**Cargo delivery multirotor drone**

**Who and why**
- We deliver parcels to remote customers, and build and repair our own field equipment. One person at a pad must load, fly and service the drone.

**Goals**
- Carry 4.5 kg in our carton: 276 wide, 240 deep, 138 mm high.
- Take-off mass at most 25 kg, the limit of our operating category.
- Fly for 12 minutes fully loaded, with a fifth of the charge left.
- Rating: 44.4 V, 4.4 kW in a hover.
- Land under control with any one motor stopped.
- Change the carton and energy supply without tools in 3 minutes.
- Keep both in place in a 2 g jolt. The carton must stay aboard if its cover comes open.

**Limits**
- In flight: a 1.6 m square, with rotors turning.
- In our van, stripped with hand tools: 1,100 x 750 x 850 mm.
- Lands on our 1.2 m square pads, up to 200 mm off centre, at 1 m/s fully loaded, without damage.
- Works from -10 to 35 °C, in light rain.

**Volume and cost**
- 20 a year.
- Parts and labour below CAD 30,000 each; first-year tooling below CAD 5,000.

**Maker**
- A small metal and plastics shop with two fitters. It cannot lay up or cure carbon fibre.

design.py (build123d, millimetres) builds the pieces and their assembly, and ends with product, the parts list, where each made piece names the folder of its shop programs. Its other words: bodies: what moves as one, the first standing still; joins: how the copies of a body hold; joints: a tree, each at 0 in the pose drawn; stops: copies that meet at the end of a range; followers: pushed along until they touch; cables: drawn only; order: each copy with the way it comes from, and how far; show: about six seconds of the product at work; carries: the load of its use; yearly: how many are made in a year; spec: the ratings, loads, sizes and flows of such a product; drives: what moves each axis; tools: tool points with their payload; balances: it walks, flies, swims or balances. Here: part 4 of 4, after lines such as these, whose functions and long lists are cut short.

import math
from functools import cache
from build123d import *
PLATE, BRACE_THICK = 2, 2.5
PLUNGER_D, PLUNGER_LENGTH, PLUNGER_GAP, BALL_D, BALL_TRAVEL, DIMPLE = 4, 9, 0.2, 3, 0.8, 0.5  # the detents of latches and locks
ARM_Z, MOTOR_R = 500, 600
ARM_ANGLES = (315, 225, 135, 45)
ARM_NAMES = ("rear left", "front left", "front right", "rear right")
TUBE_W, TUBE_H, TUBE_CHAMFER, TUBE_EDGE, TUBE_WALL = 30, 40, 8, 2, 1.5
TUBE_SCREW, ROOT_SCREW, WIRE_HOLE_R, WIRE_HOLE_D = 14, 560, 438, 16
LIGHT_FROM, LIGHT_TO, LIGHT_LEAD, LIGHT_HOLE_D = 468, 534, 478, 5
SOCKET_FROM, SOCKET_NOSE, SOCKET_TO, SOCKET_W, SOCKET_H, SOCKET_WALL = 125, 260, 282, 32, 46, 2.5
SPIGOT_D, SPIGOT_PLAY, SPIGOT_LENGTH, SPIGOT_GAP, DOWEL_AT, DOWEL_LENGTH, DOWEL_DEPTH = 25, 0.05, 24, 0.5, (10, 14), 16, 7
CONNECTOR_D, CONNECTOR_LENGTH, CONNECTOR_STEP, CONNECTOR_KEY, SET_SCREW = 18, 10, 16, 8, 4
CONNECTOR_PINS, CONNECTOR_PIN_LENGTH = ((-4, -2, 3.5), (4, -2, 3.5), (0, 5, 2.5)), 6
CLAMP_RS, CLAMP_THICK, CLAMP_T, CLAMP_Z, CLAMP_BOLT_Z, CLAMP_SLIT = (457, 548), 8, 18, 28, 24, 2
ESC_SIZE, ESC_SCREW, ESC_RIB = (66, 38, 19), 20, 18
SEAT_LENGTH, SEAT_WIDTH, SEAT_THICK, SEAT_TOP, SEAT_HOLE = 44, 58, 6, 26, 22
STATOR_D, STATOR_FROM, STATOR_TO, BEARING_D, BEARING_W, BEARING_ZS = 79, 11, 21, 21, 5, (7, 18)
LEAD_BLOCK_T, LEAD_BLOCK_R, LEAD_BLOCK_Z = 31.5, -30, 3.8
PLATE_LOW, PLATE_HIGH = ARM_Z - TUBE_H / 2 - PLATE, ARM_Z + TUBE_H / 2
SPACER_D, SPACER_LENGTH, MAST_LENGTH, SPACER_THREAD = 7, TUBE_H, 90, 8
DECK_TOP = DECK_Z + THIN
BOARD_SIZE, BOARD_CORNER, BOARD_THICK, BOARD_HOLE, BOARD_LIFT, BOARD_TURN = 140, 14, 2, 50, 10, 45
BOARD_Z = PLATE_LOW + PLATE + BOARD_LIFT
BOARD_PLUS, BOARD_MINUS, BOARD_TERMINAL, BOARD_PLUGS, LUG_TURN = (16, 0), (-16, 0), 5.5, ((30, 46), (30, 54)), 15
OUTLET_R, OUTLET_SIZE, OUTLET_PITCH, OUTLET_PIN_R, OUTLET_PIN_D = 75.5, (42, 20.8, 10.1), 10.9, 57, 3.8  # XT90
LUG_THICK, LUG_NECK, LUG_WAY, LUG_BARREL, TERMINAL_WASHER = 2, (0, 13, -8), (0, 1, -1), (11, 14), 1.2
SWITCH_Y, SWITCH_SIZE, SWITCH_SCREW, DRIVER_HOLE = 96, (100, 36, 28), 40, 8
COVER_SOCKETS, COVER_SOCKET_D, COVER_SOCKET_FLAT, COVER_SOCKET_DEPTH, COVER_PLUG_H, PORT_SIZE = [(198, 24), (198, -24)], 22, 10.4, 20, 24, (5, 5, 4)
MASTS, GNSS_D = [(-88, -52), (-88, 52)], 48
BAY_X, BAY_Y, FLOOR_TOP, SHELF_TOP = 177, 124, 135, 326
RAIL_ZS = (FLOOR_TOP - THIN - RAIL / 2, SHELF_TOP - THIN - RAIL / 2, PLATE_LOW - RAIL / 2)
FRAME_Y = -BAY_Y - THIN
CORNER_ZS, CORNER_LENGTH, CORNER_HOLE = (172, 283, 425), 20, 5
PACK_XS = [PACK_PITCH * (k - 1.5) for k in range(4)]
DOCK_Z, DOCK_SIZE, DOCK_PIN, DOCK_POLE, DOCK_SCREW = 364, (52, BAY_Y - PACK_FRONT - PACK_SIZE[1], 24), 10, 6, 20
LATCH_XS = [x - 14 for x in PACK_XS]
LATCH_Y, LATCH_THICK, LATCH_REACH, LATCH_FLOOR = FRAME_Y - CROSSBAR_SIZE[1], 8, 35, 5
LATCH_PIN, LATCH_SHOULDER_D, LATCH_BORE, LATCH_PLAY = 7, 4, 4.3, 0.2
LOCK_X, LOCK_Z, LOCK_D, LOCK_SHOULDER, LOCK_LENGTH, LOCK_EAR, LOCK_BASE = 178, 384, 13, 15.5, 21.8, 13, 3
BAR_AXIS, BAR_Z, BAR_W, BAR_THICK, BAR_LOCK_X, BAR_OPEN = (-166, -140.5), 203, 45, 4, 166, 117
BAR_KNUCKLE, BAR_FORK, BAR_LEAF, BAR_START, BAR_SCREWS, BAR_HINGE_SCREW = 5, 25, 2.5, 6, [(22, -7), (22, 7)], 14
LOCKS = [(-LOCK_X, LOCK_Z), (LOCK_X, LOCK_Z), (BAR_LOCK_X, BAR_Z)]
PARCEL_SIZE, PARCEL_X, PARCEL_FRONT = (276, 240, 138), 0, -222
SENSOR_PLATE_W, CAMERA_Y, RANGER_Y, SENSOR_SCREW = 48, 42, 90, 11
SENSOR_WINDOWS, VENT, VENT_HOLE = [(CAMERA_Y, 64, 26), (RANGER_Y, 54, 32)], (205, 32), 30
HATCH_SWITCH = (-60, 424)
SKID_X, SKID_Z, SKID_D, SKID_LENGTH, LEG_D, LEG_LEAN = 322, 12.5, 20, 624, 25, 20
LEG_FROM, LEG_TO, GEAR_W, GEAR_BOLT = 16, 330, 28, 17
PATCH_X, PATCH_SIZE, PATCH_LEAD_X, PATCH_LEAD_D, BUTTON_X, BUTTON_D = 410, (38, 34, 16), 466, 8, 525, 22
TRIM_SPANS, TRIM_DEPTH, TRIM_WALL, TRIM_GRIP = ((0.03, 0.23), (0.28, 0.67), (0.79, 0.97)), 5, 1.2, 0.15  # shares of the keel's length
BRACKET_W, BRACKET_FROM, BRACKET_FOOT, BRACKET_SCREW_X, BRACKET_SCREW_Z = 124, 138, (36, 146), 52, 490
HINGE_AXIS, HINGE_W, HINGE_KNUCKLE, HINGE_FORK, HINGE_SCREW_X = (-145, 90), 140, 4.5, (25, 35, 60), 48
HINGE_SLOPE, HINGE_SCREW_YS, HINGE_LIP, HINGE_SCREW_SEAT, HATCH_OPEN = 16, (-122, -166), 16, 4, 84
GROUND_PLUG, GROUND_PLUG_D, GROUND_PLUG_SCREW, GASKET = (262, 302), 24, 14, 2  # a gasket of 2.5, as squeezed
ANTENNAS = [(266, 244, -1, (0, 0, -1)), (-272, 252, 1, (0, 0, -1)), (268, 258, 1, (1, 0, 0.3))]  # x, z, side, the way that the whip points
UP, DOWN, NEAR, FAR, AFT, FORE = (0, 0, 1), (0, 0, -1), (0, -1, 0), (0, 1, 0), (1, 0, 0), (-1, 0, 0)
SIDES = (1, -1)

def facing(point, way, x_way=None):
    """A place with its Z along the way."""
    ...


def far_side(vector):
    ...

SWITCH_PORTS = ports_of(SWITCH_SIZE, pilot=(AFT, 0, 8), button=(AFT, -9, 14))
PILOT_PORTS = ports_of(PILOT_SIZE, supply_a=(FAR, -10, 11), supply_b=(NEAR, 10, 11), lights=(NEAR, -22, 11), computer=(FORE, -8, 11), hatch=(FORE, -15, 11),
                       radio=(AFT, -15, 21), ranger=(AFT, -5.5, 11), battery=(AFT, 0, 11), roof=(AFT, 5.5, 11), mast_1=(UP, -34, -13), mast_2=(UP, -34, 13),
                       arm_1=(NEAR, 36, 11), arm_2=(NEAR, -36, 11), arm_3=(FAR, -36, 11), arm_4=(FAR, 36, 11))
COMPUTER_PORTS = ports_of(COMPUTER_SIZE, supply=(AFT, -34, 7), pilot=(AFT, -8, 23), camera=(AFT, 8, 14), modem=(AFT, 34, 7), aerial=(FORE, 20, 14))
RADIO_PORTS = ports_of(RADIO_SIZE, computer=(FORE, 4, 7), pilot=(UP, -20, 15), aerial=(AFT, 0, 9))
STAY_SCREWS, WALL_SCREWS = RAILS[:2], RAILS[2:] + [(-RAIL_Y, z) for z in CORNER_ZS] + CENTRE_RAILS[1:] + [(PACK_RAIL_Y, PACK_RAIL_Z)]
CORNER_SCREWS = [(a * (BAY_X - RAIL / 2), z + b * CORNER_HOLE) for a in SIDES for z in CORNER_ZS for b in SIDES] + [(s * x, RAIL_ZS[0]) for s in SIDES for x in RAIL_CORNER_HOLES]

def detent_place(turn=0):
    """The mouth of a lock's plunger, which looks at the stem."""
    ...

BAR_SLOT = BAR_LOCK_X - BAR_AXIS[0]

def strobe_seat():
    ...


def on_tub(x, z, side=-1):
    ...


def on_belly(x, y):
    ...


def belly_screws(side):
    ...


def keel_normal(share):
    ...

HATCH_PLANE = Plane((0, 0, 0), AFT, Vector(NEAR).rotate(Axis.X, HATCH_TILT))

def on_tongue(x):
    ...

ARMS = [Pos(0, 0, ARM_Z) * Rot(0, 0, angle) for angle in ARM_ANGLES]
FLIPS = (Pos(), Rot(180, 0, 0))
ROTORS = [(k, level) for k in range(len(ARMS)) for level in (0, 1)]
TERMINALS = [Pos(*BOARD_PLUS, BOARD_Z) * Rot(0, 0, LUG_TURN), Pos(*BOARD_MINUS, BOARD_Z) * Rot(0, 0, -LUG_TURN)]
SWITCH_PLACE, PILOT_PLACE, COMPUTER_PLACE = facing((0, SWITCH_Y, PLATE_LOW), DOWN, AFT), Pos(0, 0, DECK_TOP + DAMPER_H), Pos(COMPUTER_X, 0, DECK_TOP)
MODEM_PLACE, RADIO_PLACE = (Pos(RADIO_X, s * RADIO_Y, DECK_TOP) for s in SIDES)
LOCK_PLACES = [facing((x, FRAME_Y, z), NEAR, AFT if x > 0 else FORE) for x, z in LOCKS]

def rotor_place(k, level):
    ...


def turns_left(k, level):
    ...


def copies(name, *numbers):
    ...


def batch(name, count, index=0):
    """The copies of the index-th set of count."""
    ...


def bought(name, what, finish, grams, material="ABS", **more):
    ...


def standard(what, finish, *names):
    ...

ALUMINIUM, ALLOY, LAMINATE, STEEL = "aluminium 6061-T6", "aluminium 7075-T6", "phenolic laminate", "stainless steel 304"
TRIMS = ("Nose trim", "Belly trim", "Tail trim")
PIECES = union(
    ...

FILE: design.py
    bought("Lock washer", "large washer DIN 9021 M3", "stainless steel", 0.3, STEEL), bought("Leg pin", "spring pin ISO 8752 3 x 32", "stainless steel", 1.1, "stainless spring steel 301"),
    standard("MAGNET 8x3", "nickel", "Hatch magnet"), standard("ISO2338 3x16", "stainless steel", "Arm dowel"), standard("ISO4762 M3x50", "stainless steel", "Hinge bolt", "Bar bolt"))

ROTOR_NAMES = [f"{ARM_NAMES[k]} {('upper', 'lower')[level]} rotor" for k, level in ROTORS]
PROPELLERS = [f"{'Left' if turns_left(k, level) else 'Right'} propeller-{k + 1}" for k, level in ROTORS]
HATCH_SEALS, PANEL_TAPES = ([f"{panel} {edge} {kind}-1" for edge in ("front", "top", "rear")] for panel, kind in (("Hatch", "seal"), ("Panel", "tape")))
LOCK_NAMES, EYELETS = ("front hatch lock", "rear hatch lock", "bar lock"), batch("Eyelet", 2) + batch("Eyelet back", 2)
DETENTS = [(f"latch {n + 1}", f"Latch ball-{n + 1}", f"Battery latch-{n + 1}", facing((x - LATCH_PIN, FRAME_Y - PLUNGER_LENGTH, RAIL_ZS[1]), NEAR)) for n, x in enumerate(LATCH_XS)]
DETENTS += [(name, f"Lock ball-{n + 1}", f"Lock button-{n + 1}", LOCK_PLACES[n] * detent_place()) for n, name in enumerate(LOCK_NAMES)]
PARCEL_HOME = PARCEL_FRONT + PARCEL_SIZE[1] - BAY_Y
BAR_SHUT = BAR_OPEN + math.degrees((FRAME_Y - LOCK_SHOULDER - BAR_AXIS[1] + BAR_LEAF) / (BAR_SLOT + LOCK_D / 2))

BODIES = {"frame": ["Lower plate-1"],
          **{name: [f"Motor bell-{n + 1}", PROPELLERS[n], f"Propeller cap-{n + 1}", *batch("Propeller screw", 2, n)] for n, name in enumerate(ROTOR_NAMES)},
          "hatch": ["Hatch-1", "Hatch leaf-1", "Hatch magnet-1", *batch("Tongue screw", 2), *EYELETS, *HATCH_SEALS],
          "parcel bar": ["Parcel bar-1", "Bar knuckle-1", "Bar pad-1", *batch("Bar screw", 2)], "parcel": ["Parcel-1"],
          **{f"battery {n}": [f"Battery-{n}", f"Pull strap-{n}"] for n in (1, 2, 3, 4)}, **{f"latch {n}": [f"Battery latch-{n}"] for n in (1, 2, 3, 4)},
          **{name: [f"Lock {piece}-{n + 1}" for piece in ("button", "washer", "screw")] for n, name in enumerate(LOCK_NAMES)}, **{f"{name} ball": [ball] for name, ball, *_ in DETENTS}}


def joint(name, kind, at, axis, **more):
    return {"name": name, "type": kind, "on": "frame", "moves": name, "at": list(at), "axis": list(axis), **more}


JOINTS = [*[joint(name, "hinge", (rotor_place(k, level) * Pos(0, 0, SIDES[level] * (SEAT_TOP + STATOR_FROM))).position, UP if turns_left(k, level) else DOWN)
            for name, (k, level) in zip(ROTOR_NAMES, ROTORS)],
          joint("parcel", "slide", (PARCEL_X, 0, FLOOR_TOP), NEAR, range=[PARCEL_HOME, 260], loose=True),
          joint("parcel bar", "hinge", (*BAR_AXIS, BAR_Z), UP, range=[0, round(BAR_SHUT, 2)], after={"parcel": PARCEL_HOME}, holds_by="hand"),
          joint("hatch", "hinge", (0, *HINGE_AXIS), AFT, range=[-HATCH_OPEN, 0], after={"parcel": PARCEL_HOME, "parcel bar": BAR_OPEN}, holds_by="hand"),
          *[joint(f"battery {n + 1}", "slide", (x, 0, SHELF_TOP), NEAR, range=[0, 280], comes_out=True) for n, x in enumerate(PACK_XS)],
          *[joint(f"latch {n + 1}", "hinge", (x, LATCH_Y, RAIL_ZS[1]), FAR, range=[0, 180], holds_by=[f"Latch ball-{n + 1}", f"Battery latch-{n + 1}"]) for n, x in enumerate(LATCH_XS)],
          *[joint(name, "hinge", (x, FRAME_Y - LOCK_LENGTH, z), FAR, range=[0, 90], holds_by=[f"Lock ball-{n + 1}", f"Lock button-{n + 1}"]) for n, (name, (x, z)) in enumerate(zip(LOCK_NAMES, LOCKS))],
          *[joint(f"{name} ball", "slide", at.position, Plane(at).z_dir, range=[-PLUNGER_GAP - DIMPLE, BALL_TRAVEL - PLUNGER_GAP - DIMPLE]) for name, *_, at in DETENTS]]

STOPS = [{"joint": "parcel", "at": PARCEL_HOME, "between": ["Parcel-1", "Back frame-1"]},
         {"joint": "parcel bar", "at": 0, "between": ["Parcel bar-1", "Bar hinge-1"]}, {"joint": "parcel bar", "at": round(BAR_SHUT, 2), "between": ["Parcel bar-1", "Lock post-3"]},
         {"joint": "hatch", "at": -HATCH_OPEN, "between": ["Eyelet back-1", "Lock post-1"]}, {"joint": "hatch", "at": 0, "between": ["Hatch leaf-1", "Belly leaf-1"]},
         *[{"joint": f"battery {n}", "at": 0, "between": [f"Battery-{n}", f"Battery dock-{n}"]} for n in (1, 2, 3, 4)],
         *[{"joint": f"latch {n}", "at": end, "between": [f"Battery latch-{n}", f"Latch pin-{n}"]} for n in (1, 2, 3, 4) for end in (0, 180)],
         *[{"joint": name, "at": end, "between": [f"Lock button-{n + 1}", f"Lock post-{n + 1}"]} for n, name in enumerate(LOCK_NAMES) for end in (0, 90)]]

JOINS = [*[[f"{a}-{n}", f"{b}-{n}", how] for n in (1, 2, 3, 4) for a, b, how in (
            ("Arm coupling", "Arm tube", "glue"), ("Mount root", "Arm tube", "glue"), ("Arm light", "Arm tube", "glue"), ("Arm dowel", "Arm coupling", "press"), ("Pull strap", "Battery", "glue"))],
         *[[pin, f"Leg tube-{k + 1}", "press"] for k in range(2) for pin in batch("Leg pin", 2, k)], *[[f"Lock plunger-{n}", f"Lock post-{n}", "glue"] for n in (1, 2, 3)],
         *[[grommet, f"Arm tube-{k + 1}", "snap"] for k in range(4) for grommet in batch("Arm grommet", 2, k)],
         *[[clamp, f"Arm tube-{k + 1}", "clamp"] for k in range(4) for clamp in batch("Arm clamp", 2, k)],
         *[[clamp, f"Leg tube-{k + 1}", "clamp"] for k in range(2) for clamp in batch("Leg clamp", 6, k)],
         *[[collar, f"Skid tube-{k + 1}", "clamp"] for k in range(2) for collar in batch("Skid collar", 4, k)],
         *[[cap, f"Skid tube-{k + 1}", "press"] for k in range(2) for cap in batch("Skid cap", 2, k)],
         *[[outlet, "Distribution board-1", "solder"] for outlet in batch("Arm outlet", 4)], *[[pin, "Crossbar-1", "press"] for pin in batch("Latch pin", 4)],
         *[[copy, "Hatch-1", "glue"] for copy in (*EYELETS, *HATCH_SEALS, "Hatch magnet-1")],
         *[[tape, shell, "glue"] for tape in PANEL_TAPES for shell in ("Far tub-1", "Side panel-1")],  # stuck to both, each strip parts in its middle at a pull
         *[[f"{trim}-1", half, "clamp"] for trim in TRIMS for half in ("Near tub-1", "Far tub-1")],
         ["Bar pad-1", "Parcel bar-1", "glue"], *[[f"Side pad-{n}", f"Side rail-{n}", "glue"] for n in (1, 2)], *[[pad, "Battery shelf-1", "glue"] for pad in batch("Top pad", 4)],
         ["Pack pad-1", "Pack rail-1", "glue"], ["Belly vent-1", "Far tub-1", "snap"], ["Strobe-1", "Roof-1", "glue"], ["Patch antenna-1", "Tail panel-1", "glue"], ["Panel grommet-1", "Tail panel-1", "snap"]]


# ---- Order of assembly

def put(names, way=None, travel=60):
    names = [names] if isinstance(names, str) else list(names)
    return {"put": names, "from": [round(c, 5) for c in Vector(way).normalized()], "travel": travel} if way else {"put": names}


def group(name, steps, way, travel=80):
    return [{"group": name, "steps": steps}, put("@" + name, way, travel)]


def frame_steps():
    out = [Vector(AFT).rotate(Axis.Z, angle) for angle in ARM_ANGLES]
    return [put("Lower plate-1"), put(batch("Board spacer", 4), UP), put(batch("Board screw", 4), DOWN), put("Main switch-1", DOWN), put(batch("Switch screw", 2), UP),
            put(copies("Bay rail", 5, 6), DOWN), put(batch("Hanger screw", 8), UP), put(copies("Cheek block", 2, 4), DOWN), put(batch("Leg hanger screw", 4), UP),
            put(batch("Arm socket", 4), UP), put(batch("Socket screw", 16), DOWN),
            *[put(f"Arm receptacle-{k + 1}", way) for k, way in enumerate(out)], put(batch("Connector screw", 8)[1::2], DOWN), put(batch("Spacer", 4), UP), put(batch("Spacer screw", 4), DOWN),
            *group("board", [put("Distribution board-1"), put(batch("Arm outlet", 4) + batch("Terminal washer", 2), UP), put(batch("Terminal screw", 2), UP),
                             put(batch("Terminal lug", 2), DOWN), put(batch("Terminal nut", 2), DOWN)], UP), put(batch("Board screw", 4, 1), UP),
            *group("upper plate", [put("Upper plate-1"), put([*batch("Spacer", 4, 1), "Roof socket-1", "Charge socket-1"], UP), put(batch("Deck screw", 4) + batch("Socket nut", 2), DOWN)], UP),
            put(batch("Socket screw", 16, 1) + batch("Spacer screw", 4, 1), UP),
            *group("avionics", [put("Autopilot-1"), put(batch("Damper", 4), DOWN), put("Deck-1", DOWN), put(batch("Damper screw", 4), DOWN),
                                put(["Mission computer-1", "Modem-1", "Backup radio-1", *batch("Antenna mast", 2)], UP), put(batch("Avionics screw", 8), DOWN), put(batch("Satellite antenna", 2), UP)], UP),
            put(batch("Deck screw", 4, 1), UP)]


def bay_steps():
    wall_screws = lambda *numbers: [put(copies("Wall screw", *numbers), AFT), put(copies("Wall screw", *[n + len(WALL_SCREWS) for n in numbers]), FORE)]
    locks = [step for n, at in enumerate(LOCK_PLACES, 1) for step in group(f"lock {n}", [
        put(f"Lock post-{n}"), put(f"Lock button-{n}", NEAR), put(f"Lock washer-{n}", FAR), put(f"Lock screw-{n}", FAR), put([f"Lock plunger-{n}", f"Lock ball-{n}"], -Plane(at * detent_place()).z_dir, 20)], NEAR)]
    crossbar = [put("Crossbar-1"), put(batch("Latch pin", 4) + batch("Latch ball", 4), NEAR), put(batch("Battery latch", 4), NEAR), put(batch("Latch screw", 4), NEAR)]
    return [put(batch("Bay wall", 2), DOWN), *wall_screws(3, 4), *group("pack rail", [put("Pack rail-1"), put("Pack pad-1", DOWN)], NEAR, 210), *wall_screws(9),
            *group("shelf", [put("Battery shelf-1"), put(copies("Bay rail", 3, 4), DOWN), put(batch("Shelf screw", 4), UP), put(batch("Battery guide", 5), UP), put(batch("Guide screw", 10), DOWN), put(batch("Top pad", 4), DOWN)], DOWN, 260),
            *wall_screws(1, 2), put("Bay rail-7", DOWN, 220), put("Cheek block-1", AFT), put("Tie screw-1", AFT), put("Cheek block-3", FORE), put("Tie screw-2", FORE),
            put(batch("Corner block", 2 * len(CORNER_ZS)), NEAR), *wall_screws(5, 6, 7),
            *group("floor", [put("Cargo floor-1"), put(copies("Bay rail", 1, 2, 8), DOWN), put(batch("Side rail", 2), UP), put(batch("Floor screw", 6), UP), put(batch("Side pad", 2), UP),
                             *group("sensors", [put("Sensor plate-1"), put(["Landing camera-1", "Rangefinder-1"], DOWN), put(batch("Sensor screw", 4), UP)], DOWN),
                             put(copies("Sensor screw", 5, 6), DOWN), put(["Near sill-1", "Far sill-1"], DOWN), put(batch("Sill screw", 4), DOWN)], DOWN), *wall_screws(8),
            put("Leg stay-1", AFT), put(batch("Stay screw", 2), AFT), put("Leg stay-2", FORE), put(batch("Stay screw", 2, 1), FORE),
            *group("back frame", [put("Back frame-1"), put(batch("Battery dock", 4) + batch("Dock contact", 8), NEAR), put(batch("Dock screw", 8), FAR)], FAR), put(batch("Back frame screw", 6), FAR),
            *group("face frame", [put("Face frame-1"), *locks, put([*batch("Lock bolt", 6), "Bar hinge-1", "Hatch switch-1"], NEAR), *group("crossbar", crossbar, NEAR), put(batch("Crossbar bolt", 4), NEAR),
                                  put([*batch("Frame nut", 10), *batch("Fitting screw", 2), "Hatch switch nut-1"], FAR)], NEAR, 100),
            put(batch("Face frame screw", 4 + len(CORNER_SCREWS)) + batch("Crossbar screw", 2), NEAR),
            put("Near bracket-1", NEAR), put("Far bracket-1", FAR), put(batch("Bracket screw", 4), DOWN)]


def leg_steps(k):
    """Clamps and collars are threaded onto their bolts first; the tubes slide into these cages and are pinned, and then the nuts are tightened."""
    v = Vector(FAR) * SIDES[k]
    w, u = (Vector(way).rotate(Axis.Y, -LEG_LEAN).rotate(Axis.Z, 180 * k) for way in (AFT, UP))
    clamps, collars, braces, caps = batch("Leg clamp", 6, k), batch("Skid collar", 4, k), batch("Leg brace", 4, k), batch("Skid cap", 2, k)
    tees, cheeks, pins, bolts, nuts = batch("Tee plate", 2, k), batch("Leg cheek", 2, k), batch("Leg pin", 2, k), batch("Foot bolt", 10, k), batch("Foot nut", 10, k)
    tee = [put(tees[0]), put(bolts[:6], w), put(clamps[:2] + collars[::2], -w), put(tees[1], -w), put(nuts[:6], -w)]
    stays = [put(clamps[2]), put(braces[:2], w), put(bolts[6:], w), put(collars[1::2], -w), put(braces[2:], -w), put(nuts[6:], -w)]
    leg = [*tee, put(f"Leg tube-{k + 1}", u, 80), put(pins[0], w), *group(f"braces {k + 1}", stays, u, LEG_TO), put(f"Skid tube-{k + 1}", v, 460), put(caps[0], v), put(caps[1], -v)]
    return [put(cheeks[1], -v), put(batch("Cheek bolt", 8, k), -v), put(clamps[4:], v), put(cheeks[0], v), put(batch("Cheek nut", 8, k), v),
            put(clamps[3], w), put(batch("Stay bolt", 2, k), w), put(batch("Stay nut", 2, k), -w, 12), *group(f"leg {k + 1}", leg, -u, 120), put(pins[1], -v)]


def shell_steps():
    plug = on_tub(*GROUND_PLUG)[1]
    aerials = lambda side: [step for n, spot in enumerate(ANTENNAS) if spot[2] == side for normal in [on_tub(*spot[:3])[1]]
                            for step in (put(f"Whip antenna-{n + 1}", normal, 30), put(f"Antenna nut-{n + 1}", -normal, 30))]
    opened, swung = lambda way: Vector(way).rotate(Axis.X, HATCH_OPEN), lambda way: Vector(way).rotate(Axis.Z, -BAR_OPEN)
    hatch = [put("Hatch-1"), put("Hatch leaf-1", opened(DOWN)), *[put(f"Tongue screw-{n + 1}", opened(-on_tongue(s * HINGE_SCREW_X)[1]), 20) for n, s in enumerate(SIDES)],
             put(batch("Eyelet", 2), opened(NEAR)), put([*batch("Eyelet back", 2), *HATCH_SEALS, "Hatch magnet-1"], opened(FAR))]
    return [*group("far half", [put("Far tub-1"), *aerials(1), put("Belly vent-1", on_belly(*VENT)[1], 20), put(PANEL_TAPES, FAR), put("Side panel-1", far_side(HATCH_PLANE.z_dir))], FAR, 400),
            *group("near half", [put("Near tub-1"), *aerials(-1), put("Ground plug gasket-1", plug), put("Ground plug-1", plug), put(batch("Ground plug screw", 4), plug, 20), put(batch("Ground plug nut", 4), -plug, 20)], NEAR, 500),
            put("Belly leaf-1", DOWN), *[put(f"{name}-{n + 1}", normal, 25) for name, side in (("Belly screw", -1), ("Far belly screw", 1)) for n, (point, normal) in enumerate(belly_screws(side))],
            *[put(f"Tub screw-{2 * a + b + 1}", on_tub(s * BRACKET_SCREW_X, BRACKET_SCREW_Z, side)[1], 20) for a, side in enumerate(SIDES) for b, s in enumerate(SIDES)],
            *[put(f"{trim}-1", keel_normal(sum(span) / 2).rotate(Axis.X, 90), 20) for trim, span in zip(TRIMS, TRIM_SPANS)],
            *group("parcel bar", [put("Bar knuckle-1"), put("Parcel bar-1", swung(NEAR)), put(batch("Bar screw", 2), swung(NEAR)), put("Bar pad-1", swung(FAR))], swung(AFT)), put("Bar bolt-1", UP, 52), put("Bar nut-1", DOWN, 12),
            *group("hatch", hatch, NEAR, 80), put("Hinge bolt-1", AFT, 52), put("Hinge bolt-2", FORE, 52),
            *[{"put": [f"Hinge nut-{n + 1}"], "path": [[-s * 10, 0, 0], [0, -120, 0]]} for n, s in enumerate(SIDES)]]


def arm_steps(k):
    r, t, z = Vector(AFT).rotate(Axis.Z, ARM_ANGLES[k]), Vector(FAR).rotate(Axis.Z, ARM_ANGLES[k]), Vector(UP)
    one = lambda name: f"{name}-{k + 1}"

    def motor(level):
        n = 2 * k + level
        unit = [f"Motor base-{n + 1}", f"Motor stator-{n + 1}", *batch("Motor bearing", 2, n), f"Motor bell-{n + 1}"]
        return group(f"motor {n + 1}", [put(f"Motor seat-{n + 1}"), put(unit, z * SIDES[level]), put(batch("Motor screw", 4, n), -z * SIDES[level])], z * SIDES[level])

    def controller(side):
        n, way = 2 * k + side, t * SIDES[side]
        return [put(f"Arm grommet-{n + 1}", way),
                *group(f"controller {n + 1}", [put(f"Controller plate-{n + 1}"), put(f"Speed controller-{n + 1}", way), put(batch("Controller screw", 2, n), -way)], way)]
    head = [put(one("Mount root")), *motor(0), *motor(1), put(batch("Cross screw", 4, 2 * k + 1), -r), put(one("Mount spine"), r), put(one("Mount cross"), r),
            put([*batch("Cross screw", 4, 2 * k), one("Spine screw")], r, 70)]
    coupling = [put(one("Arm coupling")), put([one("Arm plug"), one("Arm dowel")], -r), put(f"Connector screw-{2 * k + 1}", DOWN)]
    arm = [put(one("Arm tube")), put(batch("Arm clamp", 2, k), r, 120), *group(f"coupling {k + 1}", coupling, -r), *group(f"head {k + 1}", head, r), put(f"Tube screw-{2 * k + 2}", t), put([f"Tube screw-{2 * k + 1}", one("Arm light")], DOWN),
           *controller(0), *controller(1), put(batch("Arm clamp bolt", 4, k), t), put(batch("Arm clamp nut", 4, k), -t)]
    return [*group(f"arm {k + 1}", arm, r), put(one("Lower wing screw"), DOWN, 20), put(batch("Draw screw", 2, k), r, 25)]


def last_steps():
    roof = [put("Roof-1"), put("Strobe-1", strobe_seat()[1]),
            *group("tail panel", [put("Tail panel-1"), put(["Patch antenna-1", "Panel grommet-1", "Arming button-1"], UP)], UP), put(batch("Panel screw", 6), UP), put([*batch("Panel nut", 6), "Button nut-1"], DOWN)]
    rotors = [step for level, way in enumerate((UP, DOWN)) for step in (
        put(PROPELLERS[level::2], way), put(batch("Propeller cap", 8)[level::2], way), put([screw for n in range(level, 8, 2) for screw in batch("Propeller screw", 2, n)], way))]
    packs = [step for n in (1, 2, 3, 4) for step in group(f"battery {n}", [put(f"Battery-{n}"), put(f"Pull strap-{n}", DOWN)], NEAR, 350)]
    return [put(["Roof plug-1", "Charge plug-1"], UP), *group("roof", roof, UP, 220), put(batch("Upper wing screw", 4), UP), *rotors, *packs, put("Parcel-1", NEAR, 300)]


# ---- Cables

def lead(d, colour, *corners):
    """A cable along straight runs, bent round each corner at a little over three diameters."""
    points = [Vector(p) for p in corners]
    ways = [(b - a).normalized() for a, b in zip(points, points[1:])]
    through = [(points[0], ways[0])]
    for point, before, after in zip(points[1:], ways, ways[1:]):
        run = max(3.6 * d * math.tan(math.radians(before.get_angle(after)) / 2), d)
        through += [(point - before * run, before), (point + after * run, after)]
    return {"d": d, "finish": f"{colour} rubber", "through": [["frame", [round(c, 2) for c in p], [round(c, 4) for c in way]] for p, way in through + [(points[-1], ways[-1])]]}


def in_place(place, *points):
    return [(place * Pos(*p)).position for p in points]


def pair(aside, *corners):
    """A red and a black core, side by side."""
    return [lead(1.8, colour, *[Vector(p) + Vector(aside) * s for p in corners]) for s, colour in zip(SIDES, ("red", "black"))]


def into(place, port, run):
    """The last straight run of a lead, which ends at the plug in a port."""
    point, way = map(Vector, port)
    return in_place(place, *[point + way * (PORT_SIZE[2] + out) for out in (run, 0)])


def pilot(name, run):
    return into(PILOT_PLACE, PILOT_PORTS[name], run)


def computer(name, run):
    return into(COMPUTER_PLACE, COMPUTER_PORTS[name], run)


def arm_cables(k):
    arm = ARMS[k]
    outlet, level = OUTLET_R + OUTLET_SIZE[0] / 2, BOARD_Z + BOARD_THICK + OUTLET_SIZE[2] / 2 - ARM_Z
    back, front = (SOCKET_TO + SPIGOT_LENGTH + s * CONNECTOR_LENGTH for s in (-1, 1))
    esc_in, esc_out = (sum(CLAMP_RS) / 2 + s * ESC_SIZE[0] / 2 for s in (-1, 1))
    riser = pilot(f"arm_{k + 1}", 22)
    cables = [lead(3.5, colour, *in_place(arm, (outlet, math.copysign(OUTLET_PITCH / 2, t), level), (SOCKET_FROM, t, z), (back, t, z))) for (t, z, d), colour in zip(CONNECTOR_PINS, ("red", "black"))]
    cables.append(lead(3, "grey", *riser[::-1], (riser[0].X, riser[0].Y, 509), *in_place(arm, (105, 0, 5), (back, 0, 5))))
    cables.append(lead(1.5, "black", *in_place(arm, (front, 0, -7), (LIGHT_LEAD, 0, -7), (LIGHT_LEAD, 0, -TUBE_H / 2))))
    for flip in FLIPS:
        for d, colour, t, z, fan in ((3, "red", 3, 3.1, 9), (3, "black", 3, -3.1, -9), (2, "orange", 6.5, 0, 0)):
            cables.append(lead(d, colour, *in_place(arm * flip, (front, t, z), (WIRE_HOLE_R - 8 + (t - 3) * 0.6, t, z), (WIRE_HOLE_R + 11, 31, z), (esc_in - 9, 31, z + fan / 6), (esc_in, 31, z + fan / 6))))
        for t in (LEAD_BLOCK_T - 3.2, LEAD_BLOCK_T, LEAD_BLOCK_T + 3.2):
            cables.append(lead(2.5, "black", *in_place(arm * flip, (esc_out, t, 8), (esc_out + 6, t, 8), (MOTOR_R + LEAD_BLOCK_R - 11, t, SEAT_TOP + LEAD_BLOCK_Z), (MOTOR_R + LEAD_BLOCK_R, t, SEAT_TOP + LEAD_BLOCK_Z))))
    return cables


def supply_cables():
    """Plus and minus run side by side, so that their fields cancel at the compasses."""
    y, top, floor, level = BAY_Y - DOCK_SIZE[1] / 2, DOCK_Z + DOCK_SIZE[2] / 2, PLATE_LOW - SWITCH_SIZE[2], 461
    post = lambda pack, pole, z=top: (PACK_XS[pack] + pole * DOCK_PIN, y, z)
    side = lambda pack, s: (PACK_XS[pack] + s * DOCK_SIZE[0] / 2, y, DOCK_Z)
    cables = [lead(5, "blue", post(pack, 1), post(pack, 1, 396), post(pack + 1, -1, 396), post(pack + 1, -1)) for pack in (0, 2)]
    for s, inner, outer, colours in ((-1, 1, 0, ("red", "black")), (1, 2, 3, ("black", "red"))):
        x = post(inner, -s)[0]
        cables += [lead(5, colours[0], post(inner, -s), (x, y, 402), (x, SWITCH_Y + 8, floor)), lead(5, colours[1], post(outer, s), post(outer, s, 402), (x + s * 6, y, 402), (x + s * 6, SWITCH_Y + 8, floor)),
                   lead(2.5, "grey", side(outer, -s), side(inner, s)), lead(2.5, "grey", side(inner, -s), (s * 4, y, DOCK_Z), (s * 4, SWITCH_Y + 14, floor))]
    mouth = Vector(LUG_NECK) + Vector(LUG_WAY).normalized() * LUG_BARREL[1]
    for s, terminal, colour in zip(SIDES, TERMINALS, ("red", "black")):
        cables.append(lead(8, colour, (s * 4.5, SWITCH_Y - SWITCH_SIZE[1] / 2, level), *in_place(terminal, mouth + Vector(LUG_WAY) * (BOARD_Z + mouth.Z - level), mouth)))
    return cables


def board_plug(turn, row=0):
    """A converter's outlet on the board."""
    return Vector(*BOARD_PLUGS[row], BOARD_Z + BOARD_THICK).rotate(Axis.Z, BOARD_TURN + turn)


def behind(point, normal, depth):
    return point - normal * depth, point - normal * (depth + 16)


def avionics_cables():
    over = lambda point, z: Vector(point.X, point.Y, z)
    a, b, c, d = board_plug(0), board_plug(180), board_plug(90), board_plug(90, 1)
    supply_a, supply_b, lights, hatch, battery = pilot("supply_a", 28), pilot("supply_b", 28), pilot("lights", 22), pilot("hatch", 50), pilot("battery", 53)
    camera, ranger, gnss = computer("camera", 12), pilot("ranger", 53), DECK_TOP + MAST_LENGTH
    return [*pair(AFT, a, over(a, 540), *supply_a), *pair(AFT, b, over(b, 540), *supply_b), *pair(AFT, c, over(c, 528), over(lights[0], 552), *lights),
            *pair((0.7, 0.7, 0), d, over(d, 530), (-56, -44, 552), (-56, -44, 571), *computer("supply", 8)),
            lead(3, "grey", pilot("computer", 0)[1], computer("pilot", 0)[1]),
            lead(3, "grey", computer("modem", 0)[1], into(MODEM_PLACE, RADIO_PORTS["computer"], 0)[1]),
            lead(2.5, "grey", pilot("radio", 0)[1], *into(RADIO_PLACE, RADIO_PORTS["pilot"], 13)),
            *[lead(2.5, "black", (x + 14, y * 0.85, gnss), (x + 14, y * 0.85, 630), *pilot(f"mast_{n + 1}", 16)) for n, (x, y) in enumerate(MASTS)],
            lead(2.5, "grey", *into(SWITCH_PLACE, SWITCH_PORTS["pilot"], 20)[::-1], (104, 50, 470), over(battery[0], 468), *battery),
            lead(2.5, "black", (HATCH_SWITCH[0], FRAME_Y + 12, HATCH_SWITCH[1]), (HATCH_SWITCH[0], -90, HATCH_SWITCH[1]), over(hatch[0], 450), *hatch),
            lead(3, "black", (-16, CAMERA_Y, 109), (-29, CAMERA_Y, 109), (-29, 146, 110), (-20, 146, 438), (-20, 70, 438), over(camera[0], 450), *camera),
            lead(3, "black", (8, RANGER_Y + 13, 108), (8, 146, 110), (20, 146, 438), (20, 70, 438), over(ranger[0], 446), *ranger)]


def cover_cables():
    """The roof's leads hang in a loop in the tub's tail, so that the roof lifts clear before they are unplugged. The tub's are plugged in from above, with the roof off."""
    (x, y), below, above = COVER_SOCKETS[0], PLATE_HIGH - COVER_SOCKET_DEPTH + 6, PLATE_HIGH + 2 * PLATE + COVER_PLUG_H - 8
    fore, aft, roof = x - COVER_SOCKET_D / 2, x + COVER_SOCKET_D / 2 - 1, pilot("roof", 53)
    loop = lambda s: [(345, y + s * 3, 505), (345, y + s * 3, 390), (280, y + s * 3, 390), (280, y + s * 3, above), (aft, y + s * 3, above)]
    aerial, (strobe, up) = [behind(*on_tub(*spot[:3]), 8) for spot in ANTENNAS], strobe_seat()
    return [lead(2, "black", strobe, strobe - up * 14, (250, 0, 558), (345, y - 3, 524), *loop(-1)[1:]),
            lead(2.5, "black", (PATCH_X + PATCH_SIZE[0] / 2, 0, 541), (PATCH_LEAD_X, 0, 543), (PATCH_LEAD_X, 0, 512), *loop(0)),
            lead(3, "black", (BUTTON_X - BUTTON_D / 2, 0, 514), (480, 14, 514), *loop(1)),
            lead(4, "black", (fore, y - 3, below), (roof[0].X, roof[0].Y, below), *roof),
            lead(2.5, "black", (fore, y + 3, below), (140, 24, below), (140, 24, 464), (110, 76, 464), *into(SWITCH_PLACE, SWITCH_PORTS["button"], 20)),
            lead(5, "black", *behind(*on_tub(*GROUND_PLUG), 14 - GASKET), (264, -36, 440), (264, -y, above), (aft, -y, above)),
            lead(5, "black", (fore, -y, below), (140, -14, below), (140, -14, 457), (85, SWITCH_Y - 9, 457), (SWITCH_SIZE[0] / 2, SWITCH_Y - 9, 457)),
            lead(2.5, "black", *aerial[0], (252, -50, 400), (252, -50, 540), *into(RADIO_PLACE, RADIO_PORTS["aerial"], 38)),
            lead(2.5, "black", aerial[1][0], (-250, 30, 280), (-250, 42, 400), (-250, 42, 545), *computer("aerial", 26)),
            lead(2.5, "black", *aerial[2], (252, 50, 400), (252, 50, 540), *into(MODEM_PLACE, RADIO_PORTS["aerial"], 38))]


def spin(degrees):
    return {name: degrees for name in ROTOR_NAMES}


product = {
    "name": "Cargo delivery drone",
    "yearly": 20,
    "pieces": PIECES,
    "bodies": BODIES,
    "joins": JOINS,
    "joints": JOINTS,
    "stops": STOPS,
    "followers": [{"joint": f"{name} ball", "between": [ball, cam], "toward": 1} for name, ball, cam, at in DETENTS],
    # 150 rpm/V is 0.064 N m/A: 20 A lasting and 40 A at the peak; 5,500 rpm under the propeller's load at 44.4 V.
    # A hover at 25 kg takes 3,700 rpm and 1.2 N m, which is 3.7 kW at the shafts and 4.4 kW from the packs.
    # At 2.5 N m the eight rotors lift 530 N, twice the take-off weight.
    "drives": [{"joint": name, "by": [f"Motor stator-{n + 1}", f"Motor bell-{n + 1}"], "rated": 1.3, "peak": 2.5, "speed": 33000, "brake": False} for n, name in enumerate(ROTOR_NAMES)],
    "tools": [{"on": "Cargo floor-1", "at": [0, 0, FLOOR_TOP], "payload_kg": 4.5}],
    "balances": True,
    "carries": [{"on": ["Cargo floor-1"], "newtons": 44}],
    # 44.4 V, 100 A in hover and 320 A at the peak, in PTFE wire: packs 1 + 2 and 3 + 4 in series (8 AWG), each string to its own fuse and ideal diode in the main switch,
    #   so that neither charges the other. Plus and minus both pass through the switch, and on to the board (4 AWG).
    #   Four XT90 outlets feed the arm connectors (10 AWG, 80 A at the peak); each fused speed controller has its own pair (12 AWG) and three phase leads (14 AWG) to its motor.
    # 5.2 V, 3 A each from two of the board's converters, to the autopilot's two supply inputs: either alone carries its 1.4 A, with the three satellite receivers,
    #   rangefinder and backup radio. The heading comes from the compasses on the masts.
    # 12 V, 3 A from the third converter: 0.6 A through the autopilot's light outputs to the arm lights and strobe, and 0.9 A to the mission computer, which feeds
    #   the landing camera and modem. An arm's grey cable carries the light's pair and the speed controllers' CAN. The motors have no brake or encoder.
    # The docks' data contacts bring each pack's cell voltages and temperature to the main switch; its CAN lead brings these, and each string's volts and amps, to the autopilot.
    # Stop circuit: a press of the arming button latches the main switch on; held for a second, it cuts all eight drives. A broken lead changes nothing.
    #   The hatch switch is an input of the autopilot, which keeps the drives disarmed on the ground while the hatch is open.
    # The ground plug's cable has plus, minus and CAN, and goes by the charge socket to the switch's charging input.
    "cables": supply_cables() + [cable for k in range(len(ARMS)) for cable in arm_cables(k)] + avionics_cables() + cover_cables(),
    "order": [*frame_steps(), *bay_steps(), *leg_steps(0), *leg_steps(1), *shell_steps(), *[step for k in range(len(ARMS)) for step in arm_steps(k)], *last_steps()],
    "show": [{"move": {"parcel": PARCEL_HOME, **{f"latch {n}": 180 for n in (1, 2, 3, 4)}}, "seconds": 1}, {"move": {"parcel bar": BAR_OPEN}, "seconds": 0.8},
             {"move": {"bar lock": 90}, "seconds": 0.3}, {"move": {"hatch": -HATCH_OPEN}, "seconds": 1}, {"move": {"front hatch lock": 90, "rear hatch lock": 90}, "seconds": 0.3},
             {"move": spin(360), "seconds": 0.8}, {"move": spin(2520), "seconds": 2, "steady": True}],
    # The take-off mass of 25 kg less the rated 4.5 kg of payload. The load is one arm's share of the peak thrust.
    "spec": {"grams": 20500, "volts": 44.4, "watts": 4400, "loads": [{"on": "Mount root-1", "newtons": 133, "way": list(UP)}]},
}
